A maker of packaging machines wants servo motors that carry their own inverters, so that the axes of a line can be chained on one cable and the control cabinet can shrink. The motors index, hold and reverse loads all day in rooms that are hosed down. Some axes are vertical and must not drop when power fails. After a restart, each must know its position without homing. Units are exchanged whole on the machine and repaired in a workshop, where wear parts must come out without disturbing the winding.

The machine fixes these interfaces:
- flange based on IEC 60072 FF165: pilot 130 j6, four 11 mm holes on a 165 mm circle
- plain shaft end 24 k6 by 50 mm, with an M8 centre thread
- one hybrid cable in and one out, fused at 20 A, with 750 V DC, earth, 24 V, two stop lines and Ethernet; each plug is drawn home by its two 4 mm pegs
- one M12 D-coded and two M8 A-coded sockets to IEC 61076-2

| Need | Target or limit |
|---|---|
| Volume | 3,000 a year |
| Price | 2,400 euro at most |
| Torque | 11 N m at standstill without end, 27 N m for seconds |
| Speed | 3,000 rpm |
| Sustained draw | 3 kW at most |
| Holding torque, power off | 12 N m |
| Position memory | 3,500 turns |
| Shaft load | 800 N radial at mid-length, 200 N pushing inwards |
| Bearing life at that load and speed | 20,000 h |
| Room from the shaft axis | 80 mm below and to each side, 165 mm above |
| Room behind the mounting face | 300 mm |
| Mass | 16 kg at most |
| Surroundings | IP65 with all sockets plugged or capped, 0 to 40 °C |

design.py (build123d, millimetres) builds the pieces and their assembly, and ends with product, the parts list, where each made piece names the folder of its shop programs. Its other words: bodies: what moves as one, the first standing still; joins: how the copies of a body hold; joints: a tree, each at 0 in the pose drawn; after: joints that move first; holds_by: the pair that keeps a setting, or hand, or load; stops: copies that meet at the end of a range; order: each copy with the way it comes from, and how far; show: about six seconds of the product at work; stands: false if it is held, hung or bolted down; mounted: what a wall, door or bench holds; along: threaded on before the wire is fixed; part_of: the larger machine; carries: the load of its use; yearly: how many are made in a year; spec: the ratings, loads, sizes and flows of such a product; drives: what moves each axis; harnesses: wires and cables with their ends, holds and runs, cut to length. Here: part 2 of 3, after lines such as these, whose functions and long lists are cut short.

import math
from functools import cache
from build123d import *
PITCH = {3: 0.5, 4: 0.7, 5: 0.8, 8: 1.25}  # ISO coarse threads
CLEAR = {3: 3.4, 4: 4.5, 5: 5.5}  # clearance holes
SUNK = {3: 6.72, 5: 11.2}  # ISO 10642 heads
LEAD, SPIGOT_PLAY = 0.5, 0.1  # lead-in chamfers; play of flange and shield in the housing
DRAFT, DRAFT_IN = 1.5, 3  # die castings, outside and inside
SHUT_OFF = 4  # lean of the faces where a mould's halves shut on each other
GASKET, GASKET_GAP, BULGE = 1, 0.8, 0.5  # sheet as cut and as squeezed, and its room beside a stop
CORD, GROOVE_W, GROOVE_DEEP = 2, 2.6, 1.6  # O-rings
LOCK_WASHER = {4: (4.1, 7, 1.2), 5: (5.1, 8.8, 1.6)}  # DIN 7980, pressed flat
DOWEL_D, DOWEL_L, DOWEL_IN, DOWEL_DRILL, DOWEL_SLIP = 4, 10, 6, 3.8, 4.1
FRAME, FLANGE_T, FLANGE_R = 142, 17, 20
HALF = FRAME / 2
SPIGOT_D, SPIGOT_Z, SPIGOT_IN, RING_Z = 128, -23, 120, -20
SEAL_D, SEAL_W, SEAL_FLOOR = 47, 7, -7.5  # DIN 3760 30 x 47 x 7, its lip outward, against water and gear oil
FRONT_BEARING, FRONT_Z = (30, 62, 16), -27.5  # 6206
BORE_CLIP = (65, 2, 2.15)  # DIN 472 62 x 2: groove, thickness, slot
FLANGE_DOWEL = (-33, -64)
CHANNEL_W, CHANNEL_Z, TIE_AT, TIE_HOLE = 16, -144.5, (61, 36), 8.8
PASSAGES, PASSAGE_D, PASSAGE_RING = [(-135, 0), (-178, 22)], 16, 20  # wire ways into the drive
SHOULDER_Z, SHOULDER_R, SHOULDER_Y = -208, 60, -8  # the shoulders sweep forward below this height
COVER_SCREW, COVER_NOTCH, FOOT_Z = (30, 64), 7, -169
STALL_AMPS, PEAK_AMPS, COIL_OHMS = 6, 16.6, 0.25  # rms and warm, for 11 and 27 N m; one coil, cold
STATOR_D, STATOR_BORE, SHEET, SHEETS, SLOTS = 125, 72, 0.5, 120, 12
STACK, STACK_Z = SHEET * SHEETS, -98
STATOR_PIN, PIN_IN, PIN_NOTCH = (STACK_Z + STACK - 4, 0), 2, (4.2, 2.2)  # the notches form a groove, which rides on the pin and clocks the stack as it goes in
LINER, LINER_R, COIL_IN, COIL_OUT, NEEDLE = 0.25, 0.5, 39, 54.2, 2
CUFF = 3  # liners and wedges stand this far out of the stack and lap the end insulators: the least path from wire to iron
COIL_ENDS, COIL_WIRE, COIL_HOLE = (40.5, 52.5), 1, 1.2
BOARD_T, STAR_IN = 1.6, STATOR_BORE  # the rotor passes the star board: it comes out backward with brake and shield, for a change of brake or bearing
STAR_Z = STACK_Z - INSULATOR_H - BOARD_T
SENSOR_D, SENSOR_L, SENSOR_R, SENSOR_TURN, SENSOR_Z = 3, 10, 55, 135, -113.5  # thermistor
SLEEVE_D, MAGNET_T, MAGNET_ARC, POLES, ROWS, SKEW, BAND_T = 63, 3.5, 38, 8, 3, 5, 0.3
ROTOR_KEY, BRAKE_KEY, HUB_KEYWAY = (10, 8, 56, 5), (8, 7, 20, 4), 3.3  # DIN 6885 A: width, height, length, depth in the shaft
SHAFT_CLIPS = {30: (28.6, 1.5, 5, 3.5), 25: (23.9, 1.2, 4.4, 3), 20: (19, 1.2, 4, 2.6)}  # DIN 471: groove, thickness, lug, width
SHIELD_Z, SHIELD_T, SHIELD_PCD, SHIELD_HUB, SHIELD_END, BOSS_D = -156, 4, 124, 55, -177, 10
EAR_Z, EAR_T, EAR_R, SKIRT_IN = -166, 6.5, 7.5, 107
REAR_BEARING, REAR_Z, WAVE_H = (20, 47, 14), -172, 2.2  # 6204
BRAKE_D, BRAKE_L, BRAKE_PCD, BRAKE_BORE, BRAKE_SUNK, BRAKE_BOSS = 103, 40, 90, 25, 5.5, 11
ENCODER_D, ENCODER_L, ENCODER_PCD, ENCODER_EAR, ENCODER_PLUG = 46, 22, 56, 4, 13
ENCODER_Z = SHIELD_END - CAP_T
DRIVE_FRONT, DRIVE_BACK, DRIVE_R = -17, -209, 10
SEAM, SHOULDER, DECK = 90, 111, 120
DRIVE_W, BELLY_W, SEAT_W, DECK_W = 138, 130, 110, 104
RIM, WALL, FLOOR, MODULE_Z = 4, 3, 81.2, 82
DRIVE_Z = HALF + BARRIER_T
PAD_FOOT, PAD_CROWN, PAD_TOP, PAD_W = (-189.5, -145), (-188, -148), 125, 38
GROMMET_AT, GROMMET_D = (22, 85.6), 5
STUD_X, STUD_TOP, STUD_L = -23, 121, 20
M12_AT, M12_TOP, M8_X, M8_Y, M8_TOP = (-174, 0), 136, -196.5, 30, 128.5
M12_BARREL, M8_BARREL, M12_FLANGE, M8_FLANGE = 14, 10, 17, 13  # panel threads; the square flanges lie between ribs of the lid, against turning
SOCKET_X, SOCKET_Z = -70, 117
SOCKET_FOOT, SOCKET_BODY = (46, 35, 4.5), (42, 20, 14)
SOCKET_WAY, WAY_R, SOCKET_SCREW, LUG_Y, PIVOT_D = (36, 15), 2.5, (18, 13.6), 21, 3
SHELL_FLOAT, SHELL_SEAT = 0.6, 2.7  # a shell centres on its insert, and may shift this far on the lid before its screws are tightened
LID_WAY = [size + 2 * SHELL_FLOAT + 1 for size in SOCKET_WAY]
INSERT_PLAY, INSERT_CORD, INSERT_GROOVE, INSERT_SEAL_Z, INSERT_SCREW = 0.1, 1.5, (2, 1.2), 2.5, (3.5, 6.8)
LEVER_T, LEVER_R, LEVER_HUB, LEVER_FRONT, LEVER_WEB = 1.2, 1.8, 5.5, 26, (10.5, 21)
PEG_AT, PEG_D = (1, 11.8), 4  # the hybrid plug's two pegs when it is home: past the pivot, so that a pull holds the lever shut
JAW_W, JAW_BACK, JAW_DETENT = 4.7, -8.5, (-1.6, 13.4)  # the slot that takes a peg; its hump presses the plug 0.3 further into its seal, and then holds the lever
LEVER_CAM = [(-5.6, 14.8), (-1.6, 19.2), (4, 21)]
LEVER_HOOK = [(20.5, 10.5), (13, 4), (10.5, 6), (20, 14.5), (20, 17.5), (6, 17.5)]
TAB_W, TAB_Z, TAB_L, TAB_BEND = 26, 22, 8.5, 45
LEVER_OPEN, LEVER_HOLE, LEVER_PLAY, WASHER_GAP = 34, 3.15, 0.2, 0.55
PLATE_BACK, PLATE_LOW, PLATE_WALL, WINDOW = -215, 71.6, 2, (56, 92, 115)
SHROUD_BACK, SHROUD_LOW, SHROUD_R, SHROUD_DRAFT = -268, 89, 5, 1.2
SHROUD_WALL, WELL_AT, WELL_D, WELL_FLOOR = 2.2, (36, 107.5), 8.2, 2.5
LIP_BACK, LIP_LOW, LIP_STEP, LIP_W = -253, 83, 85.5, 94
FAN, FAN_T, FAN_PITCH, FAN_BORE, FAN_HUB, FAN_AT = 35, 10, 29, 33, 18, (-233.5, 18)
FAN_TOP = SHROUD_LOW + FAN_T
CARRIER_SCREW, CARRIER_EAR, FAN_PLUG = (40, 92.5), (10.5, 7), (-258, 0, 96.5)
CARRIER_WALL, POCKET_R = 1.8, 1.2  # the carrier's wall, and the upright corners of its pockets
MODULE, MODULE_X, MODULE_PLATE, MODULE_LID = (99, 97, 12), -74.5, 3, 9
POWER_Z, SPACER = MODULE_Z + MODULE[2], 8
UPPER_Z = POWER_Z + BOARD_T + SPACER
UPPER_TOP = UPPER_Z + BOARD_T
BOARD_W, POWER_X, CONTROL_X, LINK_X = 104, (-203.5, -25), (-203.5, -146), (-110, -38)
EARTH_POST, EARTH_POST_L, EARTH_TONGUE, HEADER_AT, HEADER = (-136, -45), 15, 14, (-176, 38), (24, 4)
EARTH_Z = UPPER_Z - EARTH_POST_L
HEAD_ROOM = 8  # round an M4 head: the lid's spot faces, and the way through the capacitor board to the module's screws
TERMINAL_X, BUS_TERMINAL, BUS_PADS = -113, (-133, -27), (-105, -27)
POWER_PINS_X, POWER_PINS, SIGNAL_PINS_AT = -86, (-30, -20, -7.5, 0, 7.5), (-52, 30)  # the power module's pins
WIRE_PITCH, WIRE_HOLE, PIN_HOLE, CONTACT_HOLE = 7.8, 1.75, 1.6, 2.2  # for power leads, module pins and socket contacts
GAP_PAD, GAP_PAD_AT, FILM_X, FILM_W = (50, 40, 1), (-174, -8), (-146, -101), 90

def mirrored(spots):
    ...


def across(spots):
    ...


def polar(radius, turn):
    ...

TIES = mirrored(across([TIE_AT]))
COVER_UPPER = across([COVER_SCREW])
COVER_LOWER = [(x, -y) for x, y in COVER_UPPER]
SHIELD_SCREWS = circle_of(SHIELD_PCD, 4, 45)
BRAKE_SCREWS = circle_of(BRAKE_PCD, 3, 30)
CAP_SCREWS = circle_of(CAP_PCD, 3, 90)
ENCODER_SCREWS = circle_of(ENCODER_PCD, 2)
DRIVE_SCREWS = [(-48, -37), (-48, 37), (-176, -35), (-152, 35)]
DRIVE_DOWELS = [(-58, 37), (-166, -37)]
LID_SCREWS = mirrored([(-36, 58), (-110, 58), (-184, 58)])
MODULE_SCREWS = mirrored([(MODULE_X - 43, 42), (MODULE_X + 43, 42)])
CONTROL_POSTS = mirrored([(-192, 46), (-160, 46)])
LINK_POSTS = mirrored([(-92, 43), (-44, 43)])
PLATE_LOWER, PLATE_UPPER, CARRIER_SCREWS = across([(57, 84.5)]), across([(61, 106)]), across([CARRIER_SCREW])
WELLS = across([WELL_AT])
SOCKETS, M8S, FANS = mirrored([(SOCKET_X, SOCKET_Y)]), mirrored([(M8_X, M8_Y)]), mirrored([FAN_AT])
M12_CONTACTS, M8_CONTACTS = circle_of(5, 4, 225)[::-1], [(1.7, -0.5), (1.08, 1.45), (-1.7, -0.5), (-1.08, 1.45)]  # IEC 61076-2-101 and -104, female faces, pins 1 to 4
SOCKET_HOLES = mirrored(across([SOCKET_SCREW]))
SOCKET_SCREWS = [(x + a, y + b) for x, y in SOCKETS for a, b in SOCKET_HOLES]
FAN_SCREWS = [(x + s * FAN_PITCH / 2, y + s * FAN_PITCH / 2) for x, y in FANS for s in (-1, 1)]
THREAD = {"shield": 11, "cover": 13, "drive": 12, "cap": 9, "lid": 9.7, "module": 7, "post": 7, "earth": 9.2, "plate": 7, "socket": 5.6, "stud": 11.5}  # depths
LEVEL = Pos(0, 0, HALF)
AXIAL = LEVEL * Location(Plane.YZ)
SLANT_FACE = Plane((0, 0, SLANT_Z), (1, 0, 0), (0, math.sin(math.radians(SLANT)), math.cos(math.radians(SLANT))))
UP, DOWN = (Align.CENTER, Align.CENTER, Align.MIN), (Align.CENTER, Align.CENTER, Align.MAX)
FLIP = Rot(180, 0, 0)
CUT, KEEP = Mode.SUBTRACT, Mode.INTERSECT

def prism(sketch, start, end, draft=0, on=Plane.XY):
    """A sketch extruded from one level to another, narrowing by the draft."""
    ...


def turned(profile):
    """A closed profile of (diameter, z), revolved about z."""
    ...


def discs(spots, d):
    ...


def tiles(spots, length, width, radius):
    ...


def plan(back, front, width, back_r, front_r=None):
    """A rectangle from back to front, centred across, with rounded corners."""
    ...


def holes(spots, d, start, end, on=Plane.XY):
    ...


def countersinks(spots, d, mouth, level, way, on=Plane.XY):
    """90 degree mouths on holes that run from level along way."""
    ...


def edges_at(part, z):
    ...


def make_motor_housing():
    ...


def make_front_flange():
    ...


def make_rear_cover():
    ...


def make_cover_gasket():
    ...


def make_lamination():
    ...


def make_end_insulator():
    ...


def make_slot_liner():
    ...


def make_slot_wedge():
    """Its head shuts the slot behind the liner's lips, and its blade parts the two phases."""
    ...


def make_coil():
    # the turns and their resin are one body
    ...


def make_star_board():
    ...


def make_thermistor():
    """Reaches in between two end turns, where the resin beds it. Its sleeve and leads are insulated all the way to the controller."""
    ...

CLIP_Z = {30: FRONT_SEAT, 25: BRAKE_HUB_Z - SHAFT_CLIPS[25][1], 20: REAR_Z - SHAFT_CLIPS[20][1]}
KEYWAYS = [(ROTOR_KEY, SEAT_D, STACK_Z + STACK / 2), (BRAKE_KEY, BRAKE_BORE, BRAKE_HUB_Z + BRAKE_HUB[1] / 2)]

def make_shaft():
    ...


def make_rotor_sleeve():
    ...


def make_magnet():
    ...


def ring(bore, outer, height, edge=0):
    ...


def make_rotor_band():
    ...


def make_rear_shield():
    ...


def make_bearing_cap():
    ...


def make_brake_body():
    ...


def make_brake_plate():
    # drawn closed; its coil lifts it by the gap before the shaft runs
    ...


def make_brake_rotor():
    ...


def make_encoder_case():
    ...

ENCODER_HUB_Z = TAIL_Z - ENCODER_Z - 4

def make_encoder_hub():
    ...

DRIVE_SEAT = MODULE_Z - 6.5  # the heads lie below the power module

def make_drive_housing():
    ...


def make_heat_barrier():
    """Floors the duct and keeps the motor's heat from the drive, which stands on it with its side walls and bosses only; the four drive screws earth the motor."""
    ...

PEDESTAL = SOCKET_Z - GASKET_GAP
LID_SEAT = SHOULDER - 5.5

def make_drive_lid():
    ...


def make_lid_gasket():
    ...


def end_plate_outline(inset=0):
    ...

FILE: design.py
def end_plate_casting():
    """A shallow shell: its hollow leads the fans' air down to the duct."""
    floor = PLATE_BACK + PLATE_WALL
    with BuildSketch() as hollow:
        add(end_plate_outline(PLATE_WALL))
        add(tiles([(y + math.copysign(10, y), z) for y, z in PLATE_LOWER], 27, 7, 3.4), mode=CUT)
        add(tiles([(y + math.copysign(6, y), z + 6) for y, z in PLATE_UPPER], 19, 19, 3.5), mode=CUT)
    with BuildPart() as casting:
        add(prism(end_plate_outline(), DRIVE_BACK, PLATE_BACK, 2, Plane.YZ))
        fillet(casting.edges().group_by(Axis.X)[0], 0.6)
        add(prism(hollow.sketch, DRIVE_BACK, floor, 5, Plane.YZ), mode=CUT)
        add(prism(discs(WELLS, BOSS_D - 1), floor, DRIVE_BACK, 5, Plane.YZ))
        fillet(casting.faces().filter_by_position(Axis.X, floor - 0.01, floor + 0.01).edges(), 0.6)
        add(prism(discs(PLATE_LOWER + PLATE_UPPER + WELLS, 3.1), PLATE_BACK, DRIVE_BACK, DRAFT_IN, Plane.YZ), mode=CUT)
        add(prism(tiles([(0, sum(WINDOW[1:]) / 2)], WINDOW[0], WINDOW[2] - WINDOW[1], 3), floor, PLATE_BACK, 7, Plane.YZ), mode=CUT)
    return casting.part


def make_end_plate():
    with BuildPart() as plate:
        add(end_plate_casting())
        holes(PLATE_LOWER + PLATE_UPPER + CARRIER_SCREWS, CLEAR[3], PLATE_BACK, DRIVE_BACK, Plane.YZ)
        countersinks(PLATE_LOWER + PLATE_UPPER, CLEAR[3], SUNK[3], PLATE_BACK, 1, Plane.YZ)
        holes(WELLS, 4, PLATE_BACK, DRIVE_BACK, Plane.YZ)
    return plate.part


FAN_SLOT = (FAN_AT[0] - FAN / 2 - 0.5, 2 * FAN_AT[1] + FAN + 1)  # the opening under the shroud: its rear end and width


def shroud_body(inset):
    with BuildPart() as body:
        add(prism(tiles([(0, (DECK + SHROUD_LOW) / 2)], DECK_W - 2 * inset, DECK - SHROUD_LOW - 2 * inset, SHROUD_R + 1 - inset), PLATE_BACK, SHROUD_BACK + inset, SHROUD_DRAFT, Plane.YZ))
        fillet(body.edges().group_by(Axis.X)[0], SHROUD_R - 1 - inset)
    return body.part


def shroud_opening():
    """Passes the fans and the carrier's ears; the carrier covers it from below."""
    end, half, lean = FAN_SLOT[0], FAN_SLOT[1] / 2, math.tan(math.radians(SHUT_OFF))
    step, ear = PLATE_BACK - CARRIER_EAR[0] - 0.8, CARRIER_SCREW[0] + CARRIER_EAR[1] / 2 + 0.5
    side = [(end, half), (step, half + lean * (step - end)), (step, ear), (PLATE_BACK, ear + lean * (PLATE_BACK - step))]
    with BuildSketch() as opening:
        Polygon(*[(x, -y) for x, y in side], *side[::-1], align=None)
    return opening.sketch


def make_fan_shroud():
    with BuildPart() as shroud:
        add(shroud_body(0))
        add(shroud_body(SHROUD_WALL), mode=CUT)
        add(prism(discs(WELLS, WELL_D + 5.6), SHROUD_BACK + 1, PLATE_BACK, 1, Plane.YZ))
        add(prism(discs(WELLS, WELL_D + 1.8), SHROUD_BACK, PLATE_BACK - WELL_FLOOR, 1, Plane.YZ), mode=CUT)
        holes(WELLS, CLEAR[4], PLATE_BACK - WELL_FLOOR, PLATE_BACK, Plane.YZ)
        add(prism(shroud_opening(), SHROUD_LOW, SHROUD_LOW + 2 * SHROUD_WALL), mode=CUT)
    return shroud.part


CARRIER_FLOOR, CARRIER_PILOT = LIP_LOW + CARRIER_WALL, (2.4, 9)


def fan_carrier_body():
    with BuildSketch() as well:
        Rectangle(FAN - 3, FAN - 2.5)
        add(tiles([(side * (FAN_PITCH / 2 + 3),) * 2 for side in (-1, 1)], 11, 11, 2.4), mode=CUT)  # bosses for the fan's two screws
        offset(amount=-POCKET_R)
        offset(amount=POCKET_R)
    with BuildSketch() as wells:
        with Locations(*FANS):
            add(well.sketch)
        add(tiles(mirrored([(FAN_AT[0] - 4.5, CARRIER_SCREW[0])]), 23, 7.6, POCKET_R))
    with BuildSketch() as grille:
        for outer in (14.5, 9.5):
            Circle(outer)
            Circle(outer - 3.5, mode=CUT)
        Rectangle(FAN, 1.8, mode=CUT)
        Rectangle(1.8, FAN, mode=CUT)
    with BuildPart() as carrier:
        add(prism(plan(LIP_BACK, PLATE_BACK - 0.4, LIP_W, 4, 2), LIP_STEP, LIP_LOW, 2))
        fillet(edges_at(carrier.part, LIP_LOW), 1.5)
        add(prism(plan(LIP_BACK + 1.5, PLATE_BACK + 2, LIP_W - 2, 3, 1), LIP_STEP, SHROUD_LOW, 1))
        add(prism(wells.sketch, SHROUD_LOW, CARRIER_FLOOR, 1), mode=CUT)
        fillet(edges_at(carrier.part, CARRIER_FLOOR), CARRIER_WALL / 2)
        long, wide = CARRIER_EAR  # two ears stand up against the end plate, cored from below
        add(prism(tiles(mirrored([(PLATE_BACK, CARRIER_SCREW[0])]), 2 * long, wide, 1), SHROUD_LOW, SHROUD_LOW + wide, 1))
        add(prism(tiles(mirrored([(PLATE_BACK - long / 2, CARRIER_SCREW[0])]), long - 4, wide, POCKET_R), LIP_LOW, SHROUD_LOW - CARRIER_WALL, 2), mode=CUT)
        fillet(edges_at(carrier.part, SHROUD_LOW - CARRIER_WALL), CARRIER_WALL / 2)
        split(bisect_by=Plane.YZ.offset(PLATE_BACK), keep=Keep.BOTTOM)
        for x, y in FANS:
            add(prism(Pos(x, y) * grille.sketch, CARRIER_FLOOR, LIP_LOW, 2), mode=CUT)
        holes(FAN_SCREWS, 1.8, LIP_LOW, SHROUD_LOW)
    return carrier.part


def make_fan_carrier():
    with BuildPart() as carrier:
        add(fan_carrier_body())
        holes(CARRIER_SCREWS, CARRIER_PILOT[0], PLATE_BACK, PLATE_BACK - CARRIER_PILOT[1], Plane.YZ)
    return carrier.part


def make_fan_frame():
    with BuildPart() as frame:
        with BuildSketch():
            RectangleRounded(FAN, FAN, 2.5)
            Circle(FAN_BORE / 2, mode=CUT)
            with GridLocations(FAN_PITCH, FAN_PITCH, 2, 2):
                Circle(1.5, mode=CUT)
        extrude(amount=FAN_T)
        with BuildSketch(Plane.XY.offset(FAN_T)):  # motor base and struts, on the outlet side
            Circle(FAN_HUB / 2)
            with PolarLocations(FAN_BORE / 4 + 0.3, 3):
                Rectangle(FAN_BORE / 2, 3)
        extrude(amount=-2)
    return frame.part


def make_fan_rotor():
    with BuildPart() as blade:
        for radius, lean in ((FAN_HUB / 2 - 1.5, 48), (FAN_BORE / 2, 30)):
            with BuildSketch(Plane.YZ.offset(radius)):
                with Locations((0, 4)):
                    Rectangle(5.5 / math.sin(math.radians(lean)), 0.7, rotation=lean)
        loft()
        Cylinder(FAN_BORE / 2 - 0.5, FAN_T, align=UP, mode=KEEP)
    with BuildPart() as rotor:
        add(prism(discs([(0, 0)], FAN_HUB), 0.5, FAN_T - 2.1))
        with PolarLocations(0, 7):
            add(blade.part)
    return rotor.part


# ================================================================ Sockets
def make_socket_shell():
    with BuildPart() as shell:
        extrude(tiles([(0, 0)], *SOCKET_FOOT[:2], 2), amount=SOCKET_FOOT[2])
        extrude(tiles([(0, 0)], *SOCKET_BODY[:2], 3), amount=SOCKET_BODY[2] - 5)
        extrude(tiles([(0, 0)], SOCKET_BODY[0] - 0.6, SOCKET_BODY[1] - 0.6, 3), amount=SOCKET_BODY[2])
        chamfer(shell.edges().group_by(Axis.Z)[-1], LEAD)
        with BuildSketch(Plane.XZ):  # bevel toward the deck
            with Locations((-SOCKET_FOOT[0] / 2, SOCKET_FOOT[2])):
                Rectangle(2, 2, rotation=45)
        extrude(amount=LUG_Y, both=True, mode=CUT)
        for side in (-1, 1):  # pivot lugs, and the stops under the shut lever's heels
            add(prism(discs([(0, 0)], 8), side * (LUG_Y - 2.5), side * LUG_Y, on=Plane.XZ))
            add(prism(tiles([(0, 2.5)], 6, 3.6, 0.5), side * (LUG_Y - 4), side * LUG_Y, on=Plane.XZ))
            holes([(0, 0)], PIVOT_D, side * (LUG_Y - 3.5), side * LUG_Y, Plane.XZ)
            add(prism(tiles([(JAW_BACK, SOCKET_FOOT[2] - 1.75)], 4, 3.5, 0.3), side * (LUG_Y - 4), side * (LUG_Y + 1.6), on=Plane.XZ))
        extrude(tiles([(0, 0)], *SOCKET_WAY, WAY_R), amount=SOCKET_BODY[2], mode=CUT)
        chamfer(edges_at(shell.part, 0).filter_by(lambda e: abs(e.center().X) < SOCKET_BODY[0] / 2 and abs(e.center().Y) < SOCKET_BODY[1] / 2), LEAD)
        holes(SOCKET_HOLES, 3 + 2 * SHELL_FLOAT, 0, SHELL_SEAT)
        holes(SOCKET_HOLES, 5.7 + 2 * SHELL_FLOAT, SHELL_SEAT, SOCKET_FOOT[2])
        holes([INSERT_SCREW], 3, -SOCKET_FOOT[0], SOCKET_FOOT[0], Plane.YZ)
    return shell.part


POWER_CONTACTS = [(-14, 0), (-6, 0), (2, 0)]  # DC+, DC-, earth
SIGNAL_CONTACTS = [(x, y) for x in (8, 11.2, 14.4) for y in (-4.5, -1.5, 1.5, 4.5)]  # 24 V, enables, Ethernet


def socket_way(inset):
    return tiles([(0, 0)], *(size - 2 * inset for size in SOCKET_WAY), WAY_R - inset)


def make_socket_insert(inlet):
    """The inlet has sunk pins and the outlet bushes, so that no live pin is ever bare. Two set screws pass a plug's push and pull to the shell."""
    foot = SOCKET_Z - UPPER_TOP
    top, end = foot + SOCKET_BODY[2] - 1, SOCKET_WAY[0] / 2
    with BuildPart() as insert:
        extrude(socket_way(INSERT_PLAY / 2), amount=top)
        chamfer(insert.edges().group_by(Axis.Z)[-1], LEAD)
        with BuildSketch(Plane.XY.offset(foot + INSERT_SEAL_Z)):  # O-ring groove
            add(socket_way(0))
            add(socket_way(INSERT_GROOVE[1]), mode=CUT)
        extrude(amount=INSERT_GROOVE[0] / 2, both=True, mode=CUT)
        for side in (-1, 1):
            holes([(INSERT_SCREW[0], foot + INSERT_SCREW[1])], 3.1, side * end, side * (end - 1), Plane.YZ)
        for contacts, pin, well, deep in ((POWER_CONTACTS, 2.5, 5, 10), (SIGNAL_CONTACTS, 1, 2.5, 8)):
            holes(contacts, well if inlet else pin + 0.6, top, top - deep)
            if inlet:
                add(prism(discs(contacts, pin), top - deep, top - 2))
    return insert.part


def make_insert_seal():
    path = socket_way(INSERT_GROOVE[1] / 2).wire()
    with BuildPart() as seal:
        with BuildSketch(Plane(path @ 0, z_dir=path % 0)):
            Circle(INSERT_CORD / 2)
        sweep(path=path)
    return seal.part


def make_socket_gasket():
    with BuildPart() as gasket:
        with BuildSketch():
            RectangleRounded(*SOCKET_FOOT[:2], 2)
            RectangleRounded(*LID_WAY, 2, mode=CUT)
            with Locations(*[(x, y + math.copysign(3, y)) for x, y in SOCKET_HOLES]):
                SlotCenterToCenter(6, CLEAR[3], rotation=90, mode=CUT)
        extrude(amount=GASKET)
    return gasket.part


LEVER_FLAT = LEVER_FRONT - LEVER_T - LEVER_R  # where the cheeks run into their bends
LEVER_IN = LUG_Y + LEVER_PLAY


def lever_cheek():
    peg, roof, heel = PEG_AT[0], PEG_AT[1] + PEG_D / 2, SOCKET_FOOT[2]
    with BuildSketch() as cheek:
        with BuildLine():
            ThreePointArc((-LEVER_HUB, 0), (0, -LEVER_HUB), (LEVER_HUB, 0))
            FilletPolyline((LEVER_HUB, 0), *LEVER_HOOK[::-1], (LEVER_FLAT, LEVER_WEB[0]), radius=1.2)
            Polyline((LEVER_FLAT, LEVER_WEB[0]), (LEVER_FLAT, LEVER_WEB[1]), LEVER_CAM[-1])
            ThreePointArc(*LEVER_CAM[::-1])
            Polyline(LEVER_CAM[0], JAW_DETENT, (peg - 1, roof), (peg, roof))
            ThreePointArc((peg, roof), (peg + JAW_W / 2, roof - JAW_W / 2), (peg, roof - JAW_W))
            FilletPolyline((peg, roof - JAW_W), (JAW_BACK, roof - JAW_W), (JAW_BACK, heel), (-LEVER_HUB, heel), (-LEVER_HUB, 0), radius=0.8)
        make_face()
    return cheek.sketch


def make_latch_lever():
    outer = LEVER_R + LEVER_T
    with BuildPart() as lever:
        for side in (-1, 1):
            add(prism(lever_cheek(), side * LEVER_IN, side * (LEVER_IN + LEVER_T), on=Plane.XZ))
        with BuildSketch(Plane.XY.offset(LEVER_WEB[0])):  # the bridge, with its two bends
            RectangleRounded(2 * LEVER_FRONT, 2 * (LEVER_IN + LEVER_T), outer)
            RectangleRounded(2 * (LEVER_FRONT - LEVER_T), 2 * LEVER_IN, LEVER_R, mode=CUT)
            split(bisect_by=Plane.YZ.offset(LEVER_FLAT))
        extrude(amount=LEVER_WEB[1] - LEVER_WEB[0])
        with BuildSketch(Plane.XZ):  # thumb tab
            with BuildLine():
                rise = Line((LEVER_FRONT - LEVER_T / 2, LEVER_WEB[1]), (LEVER_FRONT - LEVER_T / 2, TAB_Z))
                bend = JernArc(rise @ 1, rise % 1, LEVER_R + LEVER_T / 2, -TAB_BEND)
                PolarLine(bend @ 1, TAB_L, 90 - TAB_BEND)
            trace(line_width=LEVER_T)
        extrude(amount=TAB_W / 2, both=True)
        holes([(0, 0)], LEVER_HOLE, -HALF, HALF, Plane.XZ)
    return lever.part


def make_pivot_pin():
    with BuildPart() as pin:  # ISO 8746 3 x 5
        Cylinder(2.6, 1.8, align=UP)
        fillet(pin.edges().group_by(Axis.Z)[-1], 1.5)
        Cylinder(PIVOT_D / 2, 5, align=DOWN)
        chamfer(pin.edges().group_by(Axis.Z)[0], 0.3)
    return pin.part


def make_network_socket():
    seat, top = PAD_TOP - WALL - UPPER_TOP, M12_TOP - UPPER_TOP
    with BuildPart() as socket:  # IEC 61076-2-101, M12 D-coded, female
        add(turned([(0, 0), (13, 0), (13, seat), (M12_BARREL, seat), (M12_BARREL, seat + 6), (13.4, seat + 6.3), (13.4, top - 1.5), (12, top - 1.5), (12, top - 9),
                    (8.2, top - 9), (8.2, top), (0, top)]))
        add(prism(tiles([(0, 0)], M12_FLANGE, M12_FLANGE, 1), seat - 3, seat))
        holes(M12_CONTACTS, 1.2, top, top - 8)
        holes([(0, 4.1), (-4.1, 0)], 1.6, top, top - 8)  # coding grooves
    return socket.part


def make_trigger_socket():
    seat, top = DECK - WALL - UPPER_TOP, M8_TOP - UPPER_TOP
    with BuildPart() as socket:  # IEC 61076-2-104, M8 A-coded, female
        add(turned([(0, 0), (M8_BARREL, 0), (M8_BARREL, top - 0.4), (9.2, top), (8, top), (8, top - 7), (5.4, top - 7), (5.4, top - 0.5), (0, top - 0.5)]))
        add(prism(tiles([(0, 0)], M8_FLANGE, M8_FLANGE, 1), seat - 2, seat))
        holes(M8_CONTACTS, 1.1, top, top - 7)
    return socket.part


def make_grommet():
    # its four bores, each tight on one wire, are drawn as one
    wall = RIM + 0.45
    with BuildPart() as grommet:
        add(turned([(2.4, -0.8), (7, -0.8), (7, 0), (GROMMET_D, 0), (GROMMET_D, wall), (6.4, wall), (4.6, wall + 1.5), (2.4, wall + 1.5)]))
    return grommet.part


# ================================================================ Electronics
def make_power_module():
    # its copper plate lies on a film of thermal paste, and its pins stand in the capacitor board; neither is drawn
    with BuildPart() as module:
        extrude(tiles([(0, 0)], *MODULE[:2], 3), amount=MODULE_LID)
        for standing in (discs(LINK_POSTS, 7), tiles([(POWER_PINS_X, (POWER_PINS[0] + POWER_PINS[-1]) / 2)], 6, 44, 1), tiles([SIGNAL_PINS_AT], 26, 6, 1)):  # board posts and pin bars
            add(prism(Pos(-MODULE_X, 0) * standing, MODULE_LID, MODULE[2]))
        ears = [(x - MODULE_X, y) for x, y in MODULE_SCREWS]
        add(prism(tiles([(x + math.copysign(3, x), y + math.copysign(3, y)) for x, y in ears], 17, 17, 5), MODULE_PLATE, MODULE[2]), mode=CUT)
        holes(ears, CLEAR[4], 0, MODULE_PLATE)
        holes([(x - MODULE_X, y) for x, y in LINK_POSTS], 3, MODULE[2], MODULE[2] - 6)
    return module.part


def rear_window():
    return tiles([(PASSAGES[1][0] - 1, PASSAGES[1][1])], 18, 14, 3)


def make_capacitor_board():
    with BuildPart() as board:
        with BuildSketch():
            add(plan(*POWER_X, BOARD_W, 2))
            add(tiles([PASSAGES[0]], 18, 24, 3), mode=CUT)
            add(rear_window(), mode=CUT)
            add(tiles([(EARTH_POST[0], EARTH_POST[1] - 4)], 12, 20, 3), mode=CUT)
            add(tiles([(STUD_X, 0)], 16, 16, 3), mode=CUT)
            add(discs(CONTROL_POSTS + LINK_POSTS, 3.2), mode=CUT)
            add(discs(MODULE_SCREWS, HEAD_ROOM), mode=CUT)
            add(discs([(POWER_PINS_X, y) for y in POWER_PINS], PIN_HOLE), mode=CUT)
        extrude(amount=BOARD_T)
    return board.part


def make_control_board():
    with BuildPart() as board:
        with BuildSketch():
            add(plan(*CONTROL_X, BOARD_W, 2))
            add(rear_window(), mode=CUT)
            add(discs(CONTROL_POSTS, 3.2), mode=CUT)
        extrude(amount=BOARD_T)
    return board.part


def make_connector_board():
    with BuildPart() as board:
        with BuildSketch() as board_outline:
            add(plan(*LINK_X, BOARD_W, 2))
            add(Pos(0, EARTH_POST[1]) * plan(EARTH_POST[0] - EARTH_TONGUE / 2, SOCKET_X, EARTH_TONGUE, 2))  # carries the cables' earth to its post
            fillet(board_outline.vertices().sort_by_distance((LINK_X[0], EARTH_POST[1] + EARTH_TONGUE / 2))[0], 1)
            add(discs([EARTH_POST], 4.3), mode=CUT)
            add(tiles([(TERMINAL_X, 0)], 20, 26, 2), mode=CUT)
            add(discs(LINK_POSTS, 3.2), mode=CUT)
            add(discs([(x + a, y + b) for x, y in SOCKETS for a, b in POWER_CONTACTS], CONTACT_HOLE), mode=CUT)
            add(discs([(BUS_PADS[0], BUS_PADS[1] + side * WIRE_PITCH / 2) for side in (-1, 1)], WIRE_HOLE), mode=CUT)
        extrude(amount=BOARD_T)
    return board.part


def make_gap_pad():
    """Beds the film capacitors on the floor, against heat and vibration; they squeeze it by a quarter."""
    with BuildPart() as pad:
        extrude(tiles([GAP_PAD_AT], *GAP_PAD[:2], 2), amount=GAP_PAD[2])
    return pad.part


def make_insulating_sheet():
    """Lines the lid above the bus and motor terminals."""
    with BuildPart() as sheet:
        extrude(plan(*FILM_X, FILM_W, 3), amount=LINER)
    return sheet.part


def make_stacking_socket():
    with BuildPart() as socket:
        Box(*HEADER, SPACER - 2, align=UP)
        with GridLocations(2, 2, 12, 2):
            with Locations((0, 0, SPACER - 2)):
                Box(0.5, 0.5, 4.5, align=DOWN, mode=CUT)
    return socket.part


def make_stacking_header():
    with BuildPart() as header:
        Box(*HEADER, 2, align=DOWN)
        with GridLocations(2, 2, 12, 2):
            Box(0.5, 0.5, 6, align=DOWN)
    return header.part


# ================================================================ Standard parts
def screw(d, length, head, key=0):
    """A shank under a turned head, with a hexagon socket, or without key a cross recess."""
    top = head[-1][1]
    with BuildPart() as part:
        add(turned([(0, -length), (0.76 * d, -length), (d, -length + 0.12 * d), *head, (0, top)]))
        with BuildSketch(Plane.XY.offset(top)):
            if key:
                RegularPolygon(key / 2, 6, major_radius=False)
            else:
                Rectangle(d, d / 4)
                Rectangle(d / 4, d)
        extrude(amount=-0.42 * d, mode=CUT)
    return part.part


@cache
def cap_screw(d, length):
    head, key = {3: (5.5, 2.5), 4: (7, 3), 5: (8.5, 4), 8: (13, 6)}[d]
    return screw(d, length, [(d, 0), (head, 0), (head, 0.9 * d), (0.9 * head, d)], key)


@cache
def sunk_screw(d, length):
    return screw(d, length, [(d, (d - SUNK[d]) / 2), (SUNK[d], 0)], {3: 2, 5: 3}[d])


@cache
def button_screw(d, length):
    return screw(d, length, [(d, 0), (1.9 * d, 0), (1.9 * d, 0.08 * d), (1.7 * d, 0.25 * d), (0.9 * d, 0.55 * d)], {3: 2, 4: 2.5}[d])


@cache
def set_screw(d, length):
    return screw(d, length, [(d, -PITCH[d] / 2), (d - PITCH[d], 0)], d / 2)


@cache
def tapping_screw(d, length):
    return screw(d, length, [(d, 0), (1.9 * d, 0), (1.9 * d, 0.48 * d), (1.25 * d, 0.83 * d)])


def hexagon(flats, height):
    with BuildPart() as part:
        with BuildSketch():
            RegularPolygon(flats / 2, 6, major_radius=False, rotation=30)
        extrude(amount=height)
        add(turned([(0, 0), (0.98 * flats, 0), (1.2 * flats, 0.06 * flats), (1.2 * flats, height - 0.06 * flats), (0.98 * flats, height), (0, height)]), mode=KEEP)
    return part.part


@cache
def nut(d, flats, height):
    with BuildPart() as part:
        add(hexagon(flats, height))
        holes([(0, 0)], d, 0, height)
    return part.part


@cache
def standoff(d, length):
    with BuildPart() as part:
        add(hexagon({3: 5.5, 4: 7}[d], length))
        Cylinder(d / 2, 2 * d, align=DOWN)
        holes([(0, 0)], d, length, length - 2 * d)
    return part.part


@cache
def lock_washer(d):
    bore, outer, thick = LOCK_WASHER[d]
    with BuildPart() as washer:
        add(ring(bore, outer, thick))
        with Locations(Location((outer / 2, 0, thick / 2), (30, 0, 0))):
            Box(outer / 2, 0.25, 4 * thick, mode=CUT)
    return washer.part


@cache
def make_dowel():
    with BuildPart() as dowel:
        Cylinder(DOWEL_D / 2, DOWEL_L, align=UP)
        chamfer(dowel.edges().filter_by(GeomType.CIRCLE), 0.4)
    return dowel.part


def parallel_key(width, height, length, _):
    with BuildPart() as key:
        with BuildSketch():
            SlotOverall(length, width)
        extrude(amount=height)
        chamfer(key.edges().group_by(Axis.Z)[0] + key.edges().group_by(Axis.Z)[-1], 0.3)
    return key.part


def inner_ring(bore, outer, width):
    with BuildPart() as part:
        add(ring(bore, bore + 0.32 * (outer - bore), width, 0.3))
        with Locations((0, 0, width / 2)):
            Torus((bore + outer) / 4, 0.15 * (outer - bore) + 0.02, mode=CUT)
    return part.part


def outer_ring(bore, outer, width):
    # with both seals, and with balls and cage as the ring that they sweep
    lip, land = bore + 0.32 * (outer - bore) + 0.1, outer - 0.28 * (outer - bore)
    seal = ring(lip, land + 1, 1)
    with BuildPart() as part:
        add(ring(land, outer, width, 0.3))
        with Locations((0, 0, 0.4), (0, 0, width - 1.4)):
            add(seal)
        with Locations((0, 0, width / 2)):
            Torus((bore + outer) / 4, 0.15 * (outer - bore))
    return part.part


def shaft_circlip(d):
    groove, thick, lug, wide = SHAFT_CLIPS[d]
    with BuildPart() as clip:
        with BuildSketch():
            with Locations((0, 0.2 * wide)):
                Circle(groove / 2 + 0.8 * wide)
            Rectangle(12, groove, align=(Align.CENTER, Align.MAX))
            Circle(groove / 2 + lug, mode=KEEP)
            Circle(groove / 2, mode=CUT)
            Rectangle(4, groove, align=(Align.CENTER, Align.MAX), mode=CUT)
            add(discs(across([(4, -math.sqrt((groove / 2 + lug / 2) ** 2 - 16))]), 2), mode=CUT)
        extrude(amount=thick)
    return clip.part


def make_bore_circlip():
    outer = BORE_CLIP[0] / 2
    with BuildPart() as clip:
        with BuildSketch():
            Circle(outer)
            with Locations((0, -1.1)):
                Circle(outer - 4.4, mode=CUT)
            with Locations((0, -outer)):
                Rectangle(19, 16)
            Circle(outer, mode=KEEP)
            Rectangle(8, 2 * outer, align=(Align.CENTER, Align.MAX), mode=CUT)
            add(discs(across([(6.6, 5 - outer)]), 2.5), mode=CUT)
        extrude(amount=BORE_CLIP[1])
    return clip.part


def make_wave_spring():
    thick = 0.6
    wave = (WAVE_H - thick) / 2
    rims = [Edge.make_spline([(*polar(d / 2, a), wave + wave * math.cos(math.radians(3 * a))) for a in range(0, 360, 10)], periodic=True) for d in (39.2, 46.6)]
    with BuildPart() as spring:
        extrude(Face.make_surface_from_curves(*rims), amount=thick, dir=(0, 0, 1))
    return spring.part


def make_shaft_seal():
    d = FRONT_BEARING[0]
    with BuildPart() as seal:
        add(turned([(SEAL_D - 1.2, 0), (SEAL_D, 0.7), (SEAL_D, SEAL_W - 0.7), (SEAL_D - 1.2, SEAL_W), (SEAL_D - 4.5, SEAL_W), (SEAL_D - 4.5, 2),
                    (d + 4.2, 2), (d + 5, SEAL_W - 1), (d + 3.2, SEAL_W - 0.4), (d, 5.2), (d, 4.8), (d + 2.9, 2), (d + 3, 0)]))
    return seal.part


@cache
def o_ring(bore):
    with BuildPart() as part:
        Torus((bore + CORD) / 2, CORD / 2)
    return part.part


def axial(z, spots=((0, 0),), turn=Location()):
    """Places on the motor, z along the shaft."""
    return [AXIAL * Pos(x, y, z) * turn for x, y in spots]


def upright(z, spots):
    """Places on the drive, z above the shaft."""
    return [LEVEL * Pos(x, y, z) for x, y in spots]


def pivots(reach):
    return [LEVEL * Pos(x, y + side * reach, SOCKET_Z) * Rot(-90 * side, 0, 0) for x, y in SOCKETS for side in (-1, 1)]


def key_place(key, d, z):
    return AXIAL * Location(Plane.ZX) * Pos(z, 0, d / 2 - key[3])


SQUEEZE = (GASKET - GASKET_GAP) / 2

if __name__ == "__main__":
    lamination, insulator, liner, wedge, coil, magnet = make_lamination(), make_end_insulator(), make_slot_liner(), make_slot_wedge(), make_coil(), make_magnet()
    shell, insert_seal, socket_gasket, lever, pin = make_socket_shell(), make_insert_seal(), make_socket_gasket(), make_latch_lever(), make_pivot_pin()
    fan_frame, fan_rotor, trigger = make_fan_frame(), make_fan_rotor(), make_trigger_socket()
    lever_washer, sealing_ring, lid_ring, tie_ring = ring(3.2, 7, 0.5), ring(5.2, 9, 1), ring(4.1, 7.2, 1), ring(8.7, 14, 1)
    stack = AXIAL * Pos(0, 0, STACK_Z)
    slots = [stack * Pos(0, 0, -CUFF) * Rot(0, 0, (k + 0.5) * 360 / SLOTS) for k in range(SLOTS)]
    assembly = Compound(children=[
        AXIAL * make_motor_housing(),  # Motor housing-1
        AXIAL * make_front_flange(),  # Front flange-1
        AXIAL * make_rear_cover(),  # Rear cover-1
        AXIAL * Location(SLANT_FACE) * Pos(0, 0, SQUEEZE - GASKET) * make_cover_gasket(),  # Cover gasket-1
        *[place * tie_ring for place in axial(CHANNEL_Z, TIES, FLIP)],  # Tie sealing washer
        *[place * cap_screw(8, 140) for place in axial(CHANNEL_Z - 1, TIES, FLIP)],  # Tie bolt
        *[place * cap_screw(5, 16) for place in axial(FOOT_Z, COVER_LOWER, FLIP)],  # Lower cover screw
        *[place * sunk_screw(5, 16) for place in axial(SHOULDER_Z, COVER_UPPER, FLIP)],  # Upper cover screw
        AXIAL * Pos(*FLANGE_DOWEL, -FLANGE_T - DOWEL_IN) * make_dowel(),  # Dowel-1

        *[place * make_dowel() for place in upright(HALF - DOWEL_IN, DRIVE_DOWELS)],  # Dowel
        AXIAL * Pos(0, 0, RING_Z) * o_ring(SPIGOT_D - GROOVE_DEEP - CORD),  # Flange O-ring-1
        *[stack * Pos(0, 0, k * SHEET) * lamination for k in range(SHEETS)],  # Lamination
        LEVEL * Pos(*STATOR_PIN, STATOR_D / 2 - PIN_IN) * make_dowel(),  # Stator pin-1
        stack * Pos(0, 0, STACK) * insulator,  # End insulator-1
        stack * FLIP * insulator,  # End insulator-2
        *[place * liner for place in slots],  # Slot liner
        *[place * wedge for place in slots],  # Slot wedge
        *[stack * Rot(0, 0, k * 360 / SLOTS) * coil for k in range(SLOTS)],  # Coil
        AXIAL * Pos(0, 0, STAR_Z) * make_star_board(),  # Star board-1
        AXIAL * Pos(*polar(SENSOR_R, SENSOR_TURN), SENSOR_Z) * make_thermistor(),  # Thermistor-1
        AXIAL * make_shaft(),  # Shaft-1
        key_place(*KEYWAYS[0]) * parallel_key(*ROTOR_KEY),  # Rotor key-1
        key_place(*KEYWAYS[1]) * parallel_key(*BRAKE_KEY),  # Brake key-1
        stack * Rot(0, 0, 90) * make_rotor_sleeve(),  # Rotor sleeve-1
        *[stack * Pos(0, 0, row * STACK / ROWS) * Rot(0, 0, k * 360 / POLES + row * SKEW) * magnet for row in range(ROWS) for k in range(POLES)],  # Magnet
        stack * make_rotor_band(),  # Rotor band-1
        AXIAL * Pos(0, 0, FRONT_Z) * inner_ring(*FRONT_BEARING),  # Front bearing inner ring-1
        AXIAL * Pos(0, 0, FRONT_Z) * outer_ring(*FRONT_BEARING),  # Front bearing outer ring-1
        AXIAL * Pos(0, 0, REAR_Z) * inner_ring(*REAR_BEARING),  # Rear bearing inner ring-1
        AXIAL * Pos(0, 0, REAR_Z) * outer_ring(*REAR_BEARING),  # Rear bearing outer ring-1
        AXIAL * Pos(0, 0, FRONT_Z - BORE_CLIP[1]) * make_bore_circlip(),  # Bore circlip-1
        AXIAL * Pos(0, 0, CLIP_Z[30]) * shaft_circlip(30),  # Front circlip-1
        AXIAL * Pos(0, 0, CLIP_Z[25]) * shaft_circlip(25),  # Brake circlip-1
        AXIAL * Pos(0, 0, CLIP_Z[20]) * shaft_circlip(20),  # Rear circlip-1
        AXIAL * Pos(0, 0, SEAL_FLOOR) * make_shaft_seal(),  # Shaft seal-1
        AXIAL * make_rear_shield(),  # Rear shield-1
        *[place * cap_screw(5, 16) for place in axial(EAR_Z - EAR_T, SHIELD_SCREWS, FLIP)],  # Shield screw
        AXIAL * Pos(0, 0, SHIELD_Z) * make_brake_body(),  # Brake body-1
        AXIAL * Pos(0, 0, SHIELD_Z) * make_brake_plate(),  # Brake plate-1
        AXIAL * Pos(0, 0, SHIELD_Z) * make_brake_rotor(),  # Brake rotor-1
        *[place * cap_screw(5, 45) for place in axial(SHIELD_Z + BRAKE_L - BRAKE_SUNK, BRAKE_SCREWS)],  # Brake screw
        AXIAL * Pos(0, 0, REAR_Z - WAVE_H) * make_wave_spring(),  # Wave spring-1
        AXIAL * Pos(0, 0, ENCODER_Z) * make_bearing_cap(),  # Bearing cap-1
        *[place * cap_screw(4, 12) for place in axial(ENCODER_Z, CAP_SCREWS, FLIP)],  # Cap screw
        AXIAL * Pos(0, 0, ENCODER_Z) * make_encoder_case(),  # Encoder case-1
        AXIAL * Pos(0, 0, ENCODER_Z) * make_encoder_hub(),  # Encoder hub-1
        AXIAL * Pos(0, 0, ENCODER_Z + ENCODER_HUB_Z) * FLIP * cap_screw(4, 10),  # Centre screw-1
        *[place * cap_screw(3, 8) for place in axial(ENCODER_Z - ENCODER_EAR, ENCODER_SCREWS, FLIP)],  # Encoder screw
        LEVEL * Pos(0, 0, HALF) * make_heat_barrier(),  # Heat barrier-1
        LEVEL * make_drive_housing(),  # Drive housing-1
        *[place * o_ring(PASSAGE_RING) for place in upright(DRIVE_Z - GROOVE_DEEP / 2, PASSAGES)],  # Passage O-ring
        *[place * sealing_ring for place in upright(DRIVE_SEAT, DRIVE_SCREWS)],  # Sealing washer
        *[place * cap_screw(5, 16) for place in upright(DRIVE_SEAT + 1, DRIVE_SCREWS)],  # Drive screw
        LEVEL * Pos(MODULE_X, 0, MODULE_Z) * make_power_module(),  # Power module-1
        *[place * lock_washer(4) for place in upright(MODULE_Z + MODULE_PLATE, MODULE_SCREWS) + upright(UPPER_TOP, [EARTH_POST])],  # Lock washer
        *[place * cap_screw(4, 10) for place in upright(MODULE_Z + MODULE_PLATE + LOCK_WASHER[4][2], MODULE_SCREWS)],  # Module screw
        *[place * standoff(3, MODULE[2]) for place in upright(MODULE_Z, CONTROL_POSTS)],  # Lower standoff
        LEVEL * Pos(*EARTH_POST, EARTH_Z) * standoff(4, EARTH_POST_L),  # Earth post-1
        LEVEL * Pos(*EARTH_POST, UPPER_TOP + LOCK_WASHER[4][2]) * button_screw(4, 8),  # Earth screw-1
        LEVEL * Pos(0, 0, FLOOR) * make_gap_pad(),  # Gap pad-1
        LEVEL * Pos(0, 0, POWER_Z) * make_capacitor_board(),  # Capacitor board-1
        *[place * standoff(3, SPACER) for place in upright(POWER_Z + BOARD_T, CONTROL_POSTS + LINK_POSTS)],  # Upper standoff
        LEVEL * Pos(*HEADER_AT, POWER_Z + BOARD_T) * make_stacking_socket(),  # Stacking socket-1
        LEVEL * Pos(*HEADER_AT, UPPER_Z) * make_stacking_header(),  # Stacking header-1
        LEVEL * Pos(0, 0, UPPER_Z) * make_control_board(),  # Control board-1
        LEVEL * Pos(0, 0, UPPER_Z) * make_connector_board(),  # Connector board-1
        *[place * button_screw(3, 6) for place in upright(UPPER_TOP, CONTROL_POSTS + LINK_POSTS)],  # Board screw
        LEVEL * Pos(*M12_AT, UPPER_TOP) * make_network_socket(),  # Network socket-1
        LEVEL * Pos(*M12_AT, PAD_TOP) * nut(M12_BARREL, 16, 2.5),  # Network nut-1
        *[place * trigger for place in upright(UPPER_TOP, M8S)],  # Trigger socket
        *[place * nut(M8_BARREL, 12, 2.5) for place in upright(DECK, M8S)],  # Trigger nut
        LEVEL * Pos(*SOCKETS[0], UPPER_TOP) * make_socket_insert(inlet=True),  # Inlet insert-1
        LEVEL * Pos(*SOCKETS[1], UPPER_TOP) * make_socket_insert(inlet=False),  # Outlet insert-1
        *[place * insert_seal for place in upright(SOCKET_Z + INSERT_SEAL_Z, SOCKETS)],  # Insert seal
        LEVEL * Pos(0, 0, SEAM - SQUEEZE) * make_lid_gasket(),  # Lid gasket-1
        LEVEL * make_drive_lid(),  # Drive lid-1
        LEVEL * Pos(0, 0, DECK - WALL - LINER) * make_insulating_sheet(),  # Insulating sheet-1
        *[place * lid_ring for place in upright(LID_SEAT, LID_SCREWS)],  # Lid sealing washer
        *[place * cap_screw(4, 25) for place in upright(LID_SEAT + 1, LID_SCREWS)],  # Lid screw
        *[place * socket_gasket for place in upright(PEDESTAL - SQUEEZE, SOCKETS)],  # Socket gasket
        *[place * shell for place in upright(SOCKET_Z, SOCKETS)],  # Socket shell
        *[place * button_screw(3, 8) for place in upright(SOCKET_Z + SHELL_SEAT, SOCKET_SCREWS)],  # Socket screw
        *[place * Pos(side * SOCKET_BODY[0] / 2, *INSERT_SCREW) * Rot(0, 90 * side, 0) * set_screw(3, 4) for place in upright(SOCKET_Z, SOCKETS) for side in (-1, 1)],  # Insert screw
        *[place * lever for place in upright(SOCKET_Z, SOCKETS)],  # Latch lever
        *[place * lever_washer for place in pivots(LEVER_IN + LEVER_T)],  # Lever wave washer
        *[place * pin for place in pivots(LEVER_IN + LEVER_T + WASHER_GAP)],  # Pivot pin
        LEVEL * Pos(STUD_X, 0, STUD_TOP) * set_screw(5, STUD_L),  # Earth stud-1
        LEVEL * Pos(STUD_X, 0, SHOULDER) * lock_washer(5),  # Earth washer-1
        LEVEL * Pos(STUD_X, 0, SHOULDER + LOCK_WASHER[5][2]) * Rot(0, 0, 30) * nut(5, 8, 4.7),  # Earth nut-1
        AXIAL * Pos(*GROMMET_AT, DRIVE_BACK) * make_grommet(),  # Grommet-1
        LEVEL * make_end_plate(),  # End plate-1
        *[place * sunk_screw(3, 12) for place in axial(PLATE_BACK, PLATE_LOWER + PLATE_UPPER, FLIP)],  # Plate screw
        LEVEL * make_fan_carrier(),  # Fan carrier-1
        *[place * tapping_screw(2.9, 9.5) for place in axial(PLATE_BACK + PLATE_WALL, CARRIER_SCREWS)],  # Carrier screw
        *[place * fan_frame for place in upright(SHROUD_LOW, FANS)],  # Fan frame
        *[place * fan_rotor for place in upright(SHROUD_LOW, FANS)],  # Fan rotor
        *[place * tapping_screw(2.2, 15) for place in upright(FAN_TOP, FAN_SCREWS)],  # Fan screw
        LEVEL * make_fan_shroud(),  # Fan shroud-1
        *[place * cap_screw(4, 8) for place in axial(PLATE_BACK - WELL_FLOOR, WELLS, FLIP)],  # Shroud screw
    ])


# ================================================================ Product
def copies(name, count, first=1):
    return [f"{name}-{k}" for k in range(first, first + count)]


def made(name, material, finish, **more):
    return {name: {"folder": name.lower().replace(" ", "_"), "material": material, "finish": finish, **more}}


def unit(name, material, finish, grams, **more):
    return {"bought": name, "material": material, "finish": finish, "grams": grams, **more}


def thread(male, d, start, end, pitch=None, at=(0, 0)):
    return {"male": male, "d": d, "pitch": pitch or PITCH[d], "from": [*at, start], "to": [*at, end]}


def bought_standoff(d, length, grams):
    return unit(f"male-female hexagon standoff M{d} x {length} + {2 * d}, brass", "brass", "nickel", grams, threads=[thread(True, d, 0, -2 * d), thread(False, d, length, length - 2 * d)])


def at(x, y, z):
    """A point in the product's frame, from its height above the shaft."""
    return [x, y, z + HALF]


def put(names, way=None, travel=30, **more):
    return {"put": [names] if isinstance(names, str) else names, **({"from": way, "travel": travel} if way else {}), **more}


def socket(board, ref, **more):
    return {"board": f"{board} board-1", "ref": ref, **more}


def wires(nets, first, second, size, colours, amps, pins=None):
    """One wire a net, from the first end's pins in turn to the same pins of the second, or to those given."""
    return [[net, f"{first}.{k + 1}", f"{second}.{pins[k] if pins else k + 1}", f"{size} {colours.split()[k]}", amps[k]] for k, net in enumerate(nets)]


POWER_WIRE, SUPPLY_WIRE, SIGNAL_WIRE = "1 mm2 PTFE", "AWG24 PTFE", "AWG28 PTFE"
AHEAD, BEHIND, ABOVE, BELOW, NEAR, FAR = [1, 0, 0], [-1, 0, 0], [0, 0, 1], [0, 0, -1], [0, -1, 0], [0, 1, 0]
GREY, ORANGE = "#c4c3c9 paint", "#e8761a paint"
BRAKE = "spring-applied servo holding brake 15 N m, 24 V 18 W, bore 25, 103 x 40, flange"
ENCODER = "absolute multi-turn encoder, inductive, bearingless, 46 x 22, bore 10, 19 + 12 bit, EnDat 2.2, 5 V 0.5 W"
AXIAL_FAN = "axial fan with brushless motor, 35 x 35 x 10, 24 V 1.2 W, 9 m3/h, IP68"
HYBRID = "hybrid socket, 2 x 20 A 1000 V + earth + 12 x 5 A signal, IP65"
ROUND_SOCKET = "circular connector {}, 4 pins, female, rear mount on board, sealed, {}"  # the O-ring in its flange and the float of its insert aren't drawn
M12, M8 = ROUND_SOCKET.format("M12 D", "250 V, 4 A"), ROUND_SOCKET.format("M8 A", "30 V, 3 A")
LAMINATIONS, MAGNETS, INSERTS = copies("Lamination", SHEETS), copies("Magnet", POLES * ROWS), ["Inlet insert-1", "Outlet insert-1"]
COILS, LINERS, WEDGES = (copies(name, SLOTS) for name in ("Coil", "Slot liner", "Slot wedge"))

product = {
    "name": "Integrated servo drive motor, 142 mm flange, 11 N m",
    "yearly": 3000,
    "pieces": {
        **made("Motor housing", "aluminium 6063-T6", GREY),
        **made("Front flange", "aluminium A356", GREY),
        **made("Rear shield", "aluminium A380", "aluminium"),
        **made("Bearing cap", "aluminium 6061-T6", "aluminium"),
        **made("Rear cover", "aluminium A380", ORANGE),
        **made("Cover gasket", "rubber NBR", "black rubber"),
        **made("Lamination", "electrical steel M400-50A", "steel"),
        **made("End insulator", "PBT-GF30 V0", "ivory plastic"),
        **made("Slot liner", "PET", "white plastic"),
        **made("Slot wedge", "PBT-GF30 V0", "ivory plastic"),
        **made("Star board", "FR4", "green"),
        **made("Shaft", "steel C45", "steel"),
        **made("Rotor sleeve", "steel C45", "steel"),
        **made("Heat barrier", "phenolic laminate", "dark grey plastic"),
        **made("Drive housing", "aluminium A380", GREY),
        **made("Drive lid", "aluminium A380", GREY, threads=[thread(False, 5, SHOULDER, SHOULDER - THREAD["stud"], at=(STUD_X, 0))]),
        **made("Lid gasket", "rubber NBR", "black rubber"),
        **made("End plate", "aluminium A380", ORANGE),
        **made("Fan shroud", "PA6-GF30 V0", "#c4c3c9 plastic"),
        **made("Fan carrier", "PA6-GF30 V0", "#c4c3c9 plastic"),
        **made("Socket gasket", "rubber NBR", "black rubber"),
        **made("Latch lever", "stainless steel 420", "stainless steel"),
        **made("Gap pad", "silicone", "grey rubber"),
        **made("Insulating sheet", "PET", "white plastic"),
        **made("Capacitor board", "FR4", "green"),
        **made("Control board", "FR4", "green"),
        **made("Connector board", "FR4", "green"),
        "Coil": unit(f"enamelled copper wire {COIL_WIRE} mm, grade 2, class F, 62 turns wound on the tooth, {COIL_OHMS} ohm", "copper", "copper", 80),
        "Thermistor": unit("PTC winding thermistor 130 C, DIN 44081, with leads, reinforced insulation", "ceramic", "blue plastic", 0.3),
        "Magnet": unit("neodymium arc magnet N42SH, R35 x 3.5 x 20, 38 degrees", "neodymium", "nickel", 11.4),
        "Rotor band": unit("filament-wound aramid retaining sleeve 70 x 0.3 x 60", "aramid in epoxy", "yellow plastic", 5.5),
        "Front bearing inner ring": unit("BEARING 6206-2RS, 30 x 62 x 16", "bearing steel 100Cr6", "steel", 65),
        "Front bearing outer ring": unit("BEARING 6206-2RS, 30 x 62 x 16", "bearing steel 100Cr6", "steel", 135),
        "Rear bearing inner ring": unit("BEARING 6204-2RS, 20 x 47 x 14", "bearing steel 100Cr6", "steel", 35),
        "Rear bearing outer ring": unit("BEARING 6204-2RS, 20 x 47 x 14", "bearing steel 100Cr6", "steel", 72),
        "Bore circlip": unit("bore circlip DIN 472 62 x 2, groove 65 x 2.15", "spring steel", "blackened steel", 12),
        "Front circlip": unit("shaft circlip DIN 471 30 x 1.5, groove 28.6 x 1.6", "spring steel", "blackened steel", 3.2),
        "Brake circlip": unit("shaft circlip DIN 471 25 x 1.2, groove 23.9 x 1.3", "spring steel", "blackened steel", 1.8),
        "Rear circlip": unit("shaft circlip DIN 471 20 x 1.2, groove 19 x 1.3", "spring steel", "blackened steel", 1.3),
        "Wave spring": unit("wave spring washer for bearing 6204, 46.6 x 39.2 x 0.6, 90 N", "spring steel", "bright steel", 2.3, flexible=True),
        "Shaft seal": unit("rotary shaft seal 30 x 47 x 7, type A, FKM", "rubber FKM", "black rubber", 16),
        "Rotor key": unit("parallel key DIN6885 A 10 x 8 x 56, steel C45", "steel C45", "bright steel", 34),
        "Brake key": unit("parallel key DIN6885 A 8 x 7 x 20, steel C45", "steel C45", "bright steel", 8),
        "Brake body": unit(BRAKE, "mild steel S235", "zinc steel", 1350),
        "Brake plate": unit(BRAKE, "mild steel S235", "grey steel", 260),
        "Brake rotor": unit(BRAKE, "steel hub, aluminium disc with linings", "blackened steel", 170),
        "Encoder case": unit(ENCODER, "aluminium", "black plastic", 70),
        "Encoder hub": unit(ENCODER, "stainless steel 303", "steel", 20),
        "Power module": unit("intelligent power module, six IGBTs 1200 V 25 A, isolated gate drivers and sensors, 30 W loss", "copper, ceramic, silicone potting", "black plastic", 390,
                             threads=[thread(False, 3, MODULE[2], MODULE[2] - 6, at=(x - MODULE_X, y)) for x, y in LINK_POSTS]),
        "Fan frame": unit(AXIAL_FAN, "pbt, glass-filled", "black plastic", 7),
        "Fan rotor": unit(AXIAL_FAN, "pbt, glass-filled", "dark grey plastic", 5),
        "Socket shell": unit(f"bulkhead shell for {HYBRID}", "zinc", "nickel", 50, threads=[
            {**thread(False, 3, 0, 0), "from": [side * SOCKET_BODY[0] / 2, *INSERT_SCREW], "to": [side * SOCKET_WAY[0] / 2, *INSERT_SCREW]} for side in (-1, 1)]),
        "Inlet insert": unit(f"board-mounted male contact insert, potted, for {HYBRID}", "PC V0", "dark grey plastic", 24),
        "Outlet insert": unit(f"board-mounted female contact insert, potted, for {HYBRID}", "PC V0", "dark grey plastic", 24),
        "Insert seal": unit("O-ring 28 x 1.5, NBR, stretched round the insert", "rubber NBR", "black rubber", 0.2),
        "Network socket": unit(M12, "brass, nickel plated", "nickel", 16, threads=[thread(True, M12_BARREL, PAD_TOP - WALL - UPPER_TOP, PAD_TOP + WALL - UPPER_TOP, 1)]),
        "Network nut": unit("panel nut M14 x 1, 16 across flats", "brass, nickel plated", "nickel", 1, threads=[thread(False, M12_BARREL, 0, 2.5, 1)]),
        "Trigger socket": unit(M8, "brass, nickel plated", "nickel", 7, threads=[thread(True, M8_BARREL, DECK - WALL - UPPER_TOP, M8_TOP - UPPER_TOP, 0.75)]),
        "Trigger nut": unit("panel nut M10 x 0.75, 12 across flats", "brass, nickel plated", "nickel", 1, threads=[thread(False, M8_BARREL, 0, 2.5, 0.75)]),
        "Stacking socket": unit("pin socket 2 x 12, 2 mm pitch, 2 A", "PA6-GF30", "black plastic", 1.2),
        "Stacking header": unit("pin header 2 x 12, 2 mm pitch, 2 A", "PA6-GF30", "black plastic", 0.8),
        "Grommet": unit("rubber sealing grommet for a 5 mm hole, four wires", "silicone", "black rubber", 0.2),
        "Flange O-ring": {"bought": "ORING 124x2"},  # drawn as stretched over its groove
        "Passage O-ring": {"bought": "ORING 20x2"},
        "Sealing washer": unit("sealing ring DIN 7603 A 5 x 9 x 1, aluminium", "aluminium", "aluminium", 0.1),
        "Lid sealing washer": unit("bonded seal washer M4, 4.1 x 7.2 x 1, steel with NBR lip", "stainless steel 304", "stainless steel", 0.2),
        "Tie sealing washer": unit("bonded seal washer M8, 8.7 x 14 x 1, steel with NBR lip", "stainless steel 304", "stainless steel", 0.7),
        "Pivot pin": unit("grooved pin 3 x 5, round head, stainless steel, ISO 8746", "stainless steel 304", "stainless steel", 0.5),
        "Lever wave washer": {"bought": "DIN137 M3", "finish": "stainless steel"},
        "Lower standoff": bought_standoff(3, MODULE[2], 2.6),
        "Upper standoff": bought_standoff(3, SPACER, 1.8),
        "Earth post": bought_standoff(4, EARTH_POST_L, 3.7),
        "Lock washer": unit("spring lock washer M4, DIN 7980, square section, 4.1 x 7 x 1.2", "spring steel", "zinc steel", 0.2),
        "Earth washer": unit("spring lock washer M5, DIN 7980, square section, 5.1 x 8.8 x 1.6", "stainless spring steel 301", "stainless steel", 0.4),
        # Machine screws without a lock washer come coated with locking adhesive (DIN 267-27); only the centre screw has it as a join
        **{name: {"bought": size, "finish": "stainless steel"} for name, size in {
            "Tie bolt": "ISO4762 M8x140", "Lower cover screw": "ISO4762 M5x16", "Upper cover screw": "ISO10642 M5x16", "Lid screw": "ISO4762 M4x25",
            "Socket screw": "ISO7380 M3x8", "Insert screw": "ISO4026 M3x4", "Plate screw": "ISO10642 M3x12", "Shroud screw": "ISO4762 M4x8", "Carrier screw": "TAPPING 2.9x9.5",
            "Drive screw": "ISO4762 M5x16", "Fan screw": "TAPPING 2.2x15", "Earth stud": "ISO4026 M5x20", "Earth nut": "ISO4032 M5"}.items()},
        **{name: {"bought": size} for name, size in {
            "Dowel": "ISO2338 4x10", "Stator pin": "ISO2338 4x10", "Shield screw": "ISO4762 M5x16", "Brake screw": "ISO4762 M5x45", "Cap screw": "ISO4762 M4x12", "Centre screw": "ISO4762 M4x10",
            "Encoder screw": "ISO4762 M3x8", "Module screw": "ISO4762 M4x10", "Earth screw": "ISO7380 M4x8", "Board screw": "ISO7380 M3x6"}.items()},
    },
    "bodies": {
        "frame": ["Motor housing-1"],
        "rotor": ["Shaft-1", "Rotor key-1", "Brake key-1", "Rotor sleeve-1", *MAGNETS, "Rotor band-1", "Front bearing inner ring-1", "Rear bearing inner ring-1",
                  "Front circlip-1", "Brake circlip-1", "Rear circlip-1", "Brake rotor-1", "Encoder hub-1", "Centre screw-1"],
        "near lever": ["Latch lever-1"], "far lever": ["Latch lever-2"], "near impeller": ["Fan rotor-1"], "far impeller": ["Fan rotor-2"],
    },
    "joins": [
        *[[a, b, "glue"] for a, b in zip(LAMINATIONS, LAMINATIONS[1:])],  # the strip's own bonding varnish, baked under pressure
        *[[sheet, "Motor housing-1", "press"] for sheet in LAMINATIONS],  # shrunk into the heated housing as one stack
        ["End insulator-1", LAMINATIONS[-1], "glue"], ["End insulator-2", LAMINATIONS[0], "glue"],  # held down by the coils, then dipped in resin
        *[[name, "End insulator-2", "glue"] for name in COILS], *[[a, b, "glue"] for a, b in zip(LINERS, COILS)],  # wound tight round the lined teeth, in the same resin
        *[[a, b, "glue"] for a, b in zip(WEDGES, LINERS)], ["Thermistor-1", "Star board-1", "glue"],  # by the same resin
        *[[name, "Star board-1", "solder"] for name in COILS],
        ["Rotor sleeve-1", "Shaft-1", "press"],
        ["Rotor key-1", "Shaft-1", "press"], ["Brake key-1", "Shaft-1", "press"],  # tapped into P9 keyways and shut in by their hubs
        *[[name, other, "glue"] for name in MAGNETS for other in ("Rotor sleeve-1", "Rotor band-1")],
        ["Front bearing inner ring-1", "Shaft-1", "press"], ["Rear bearing inner ring-1", "Shaft-1", "press"],  # k5 journals
        ["Shaft seal-1", "Front flange-1", "press"],  # its rubber jacket is 0.2 larger than drawn
        ["Bore circlip-1", "Front flange-1", "snap"], *[[f"{name} circlip-1", "Shaft-1", "snap"] for name in ("Front", "Brake", "Rear")],  # set with pliers
        *[[name, "Motor housing-1", "press"] for name in copies("Dowel", 3)],  # m6 in H7, drawn at the nominal size
        ["Stator pin-1", "Motor housing-1", "press"],  # driven in with anaerobic sealant, under the heat barrier
        ["Centre screw-1", "Shaft-1", "glue"],  # thread lock
        ["Power module-1", "Capacitor board-1", "solder"], ["Stacking socket-1", "Capacitor board-1", "solder"],
        *[[name, "Control board-1", "solder"] for name in ["Stacking header-1", "Network socket-1", *copies("Trigger socket", 2)]],
        *[[name, "Connector board-1", "solder"] for name in INSERTS],
        *[[name, f"Socket shell-{k // 2 + 1}", "press"] for k, name in enumerate(copies("Pivot pin", 4))],  # held by their three ridges, and driven to a gauge
        ["Grommet-1", "Drive housing-1", "snap"],
        ["Gap pad-1", "Drive housing-1", "glue"], ["Insulating sheet-1", "Drive lid-1", "glue"], ["Lid gasket-1", "Drive lid-1", "glue"], ["Cover gasket-1", "Rear cover-1", "glue"],  # self-adhesive
    ],
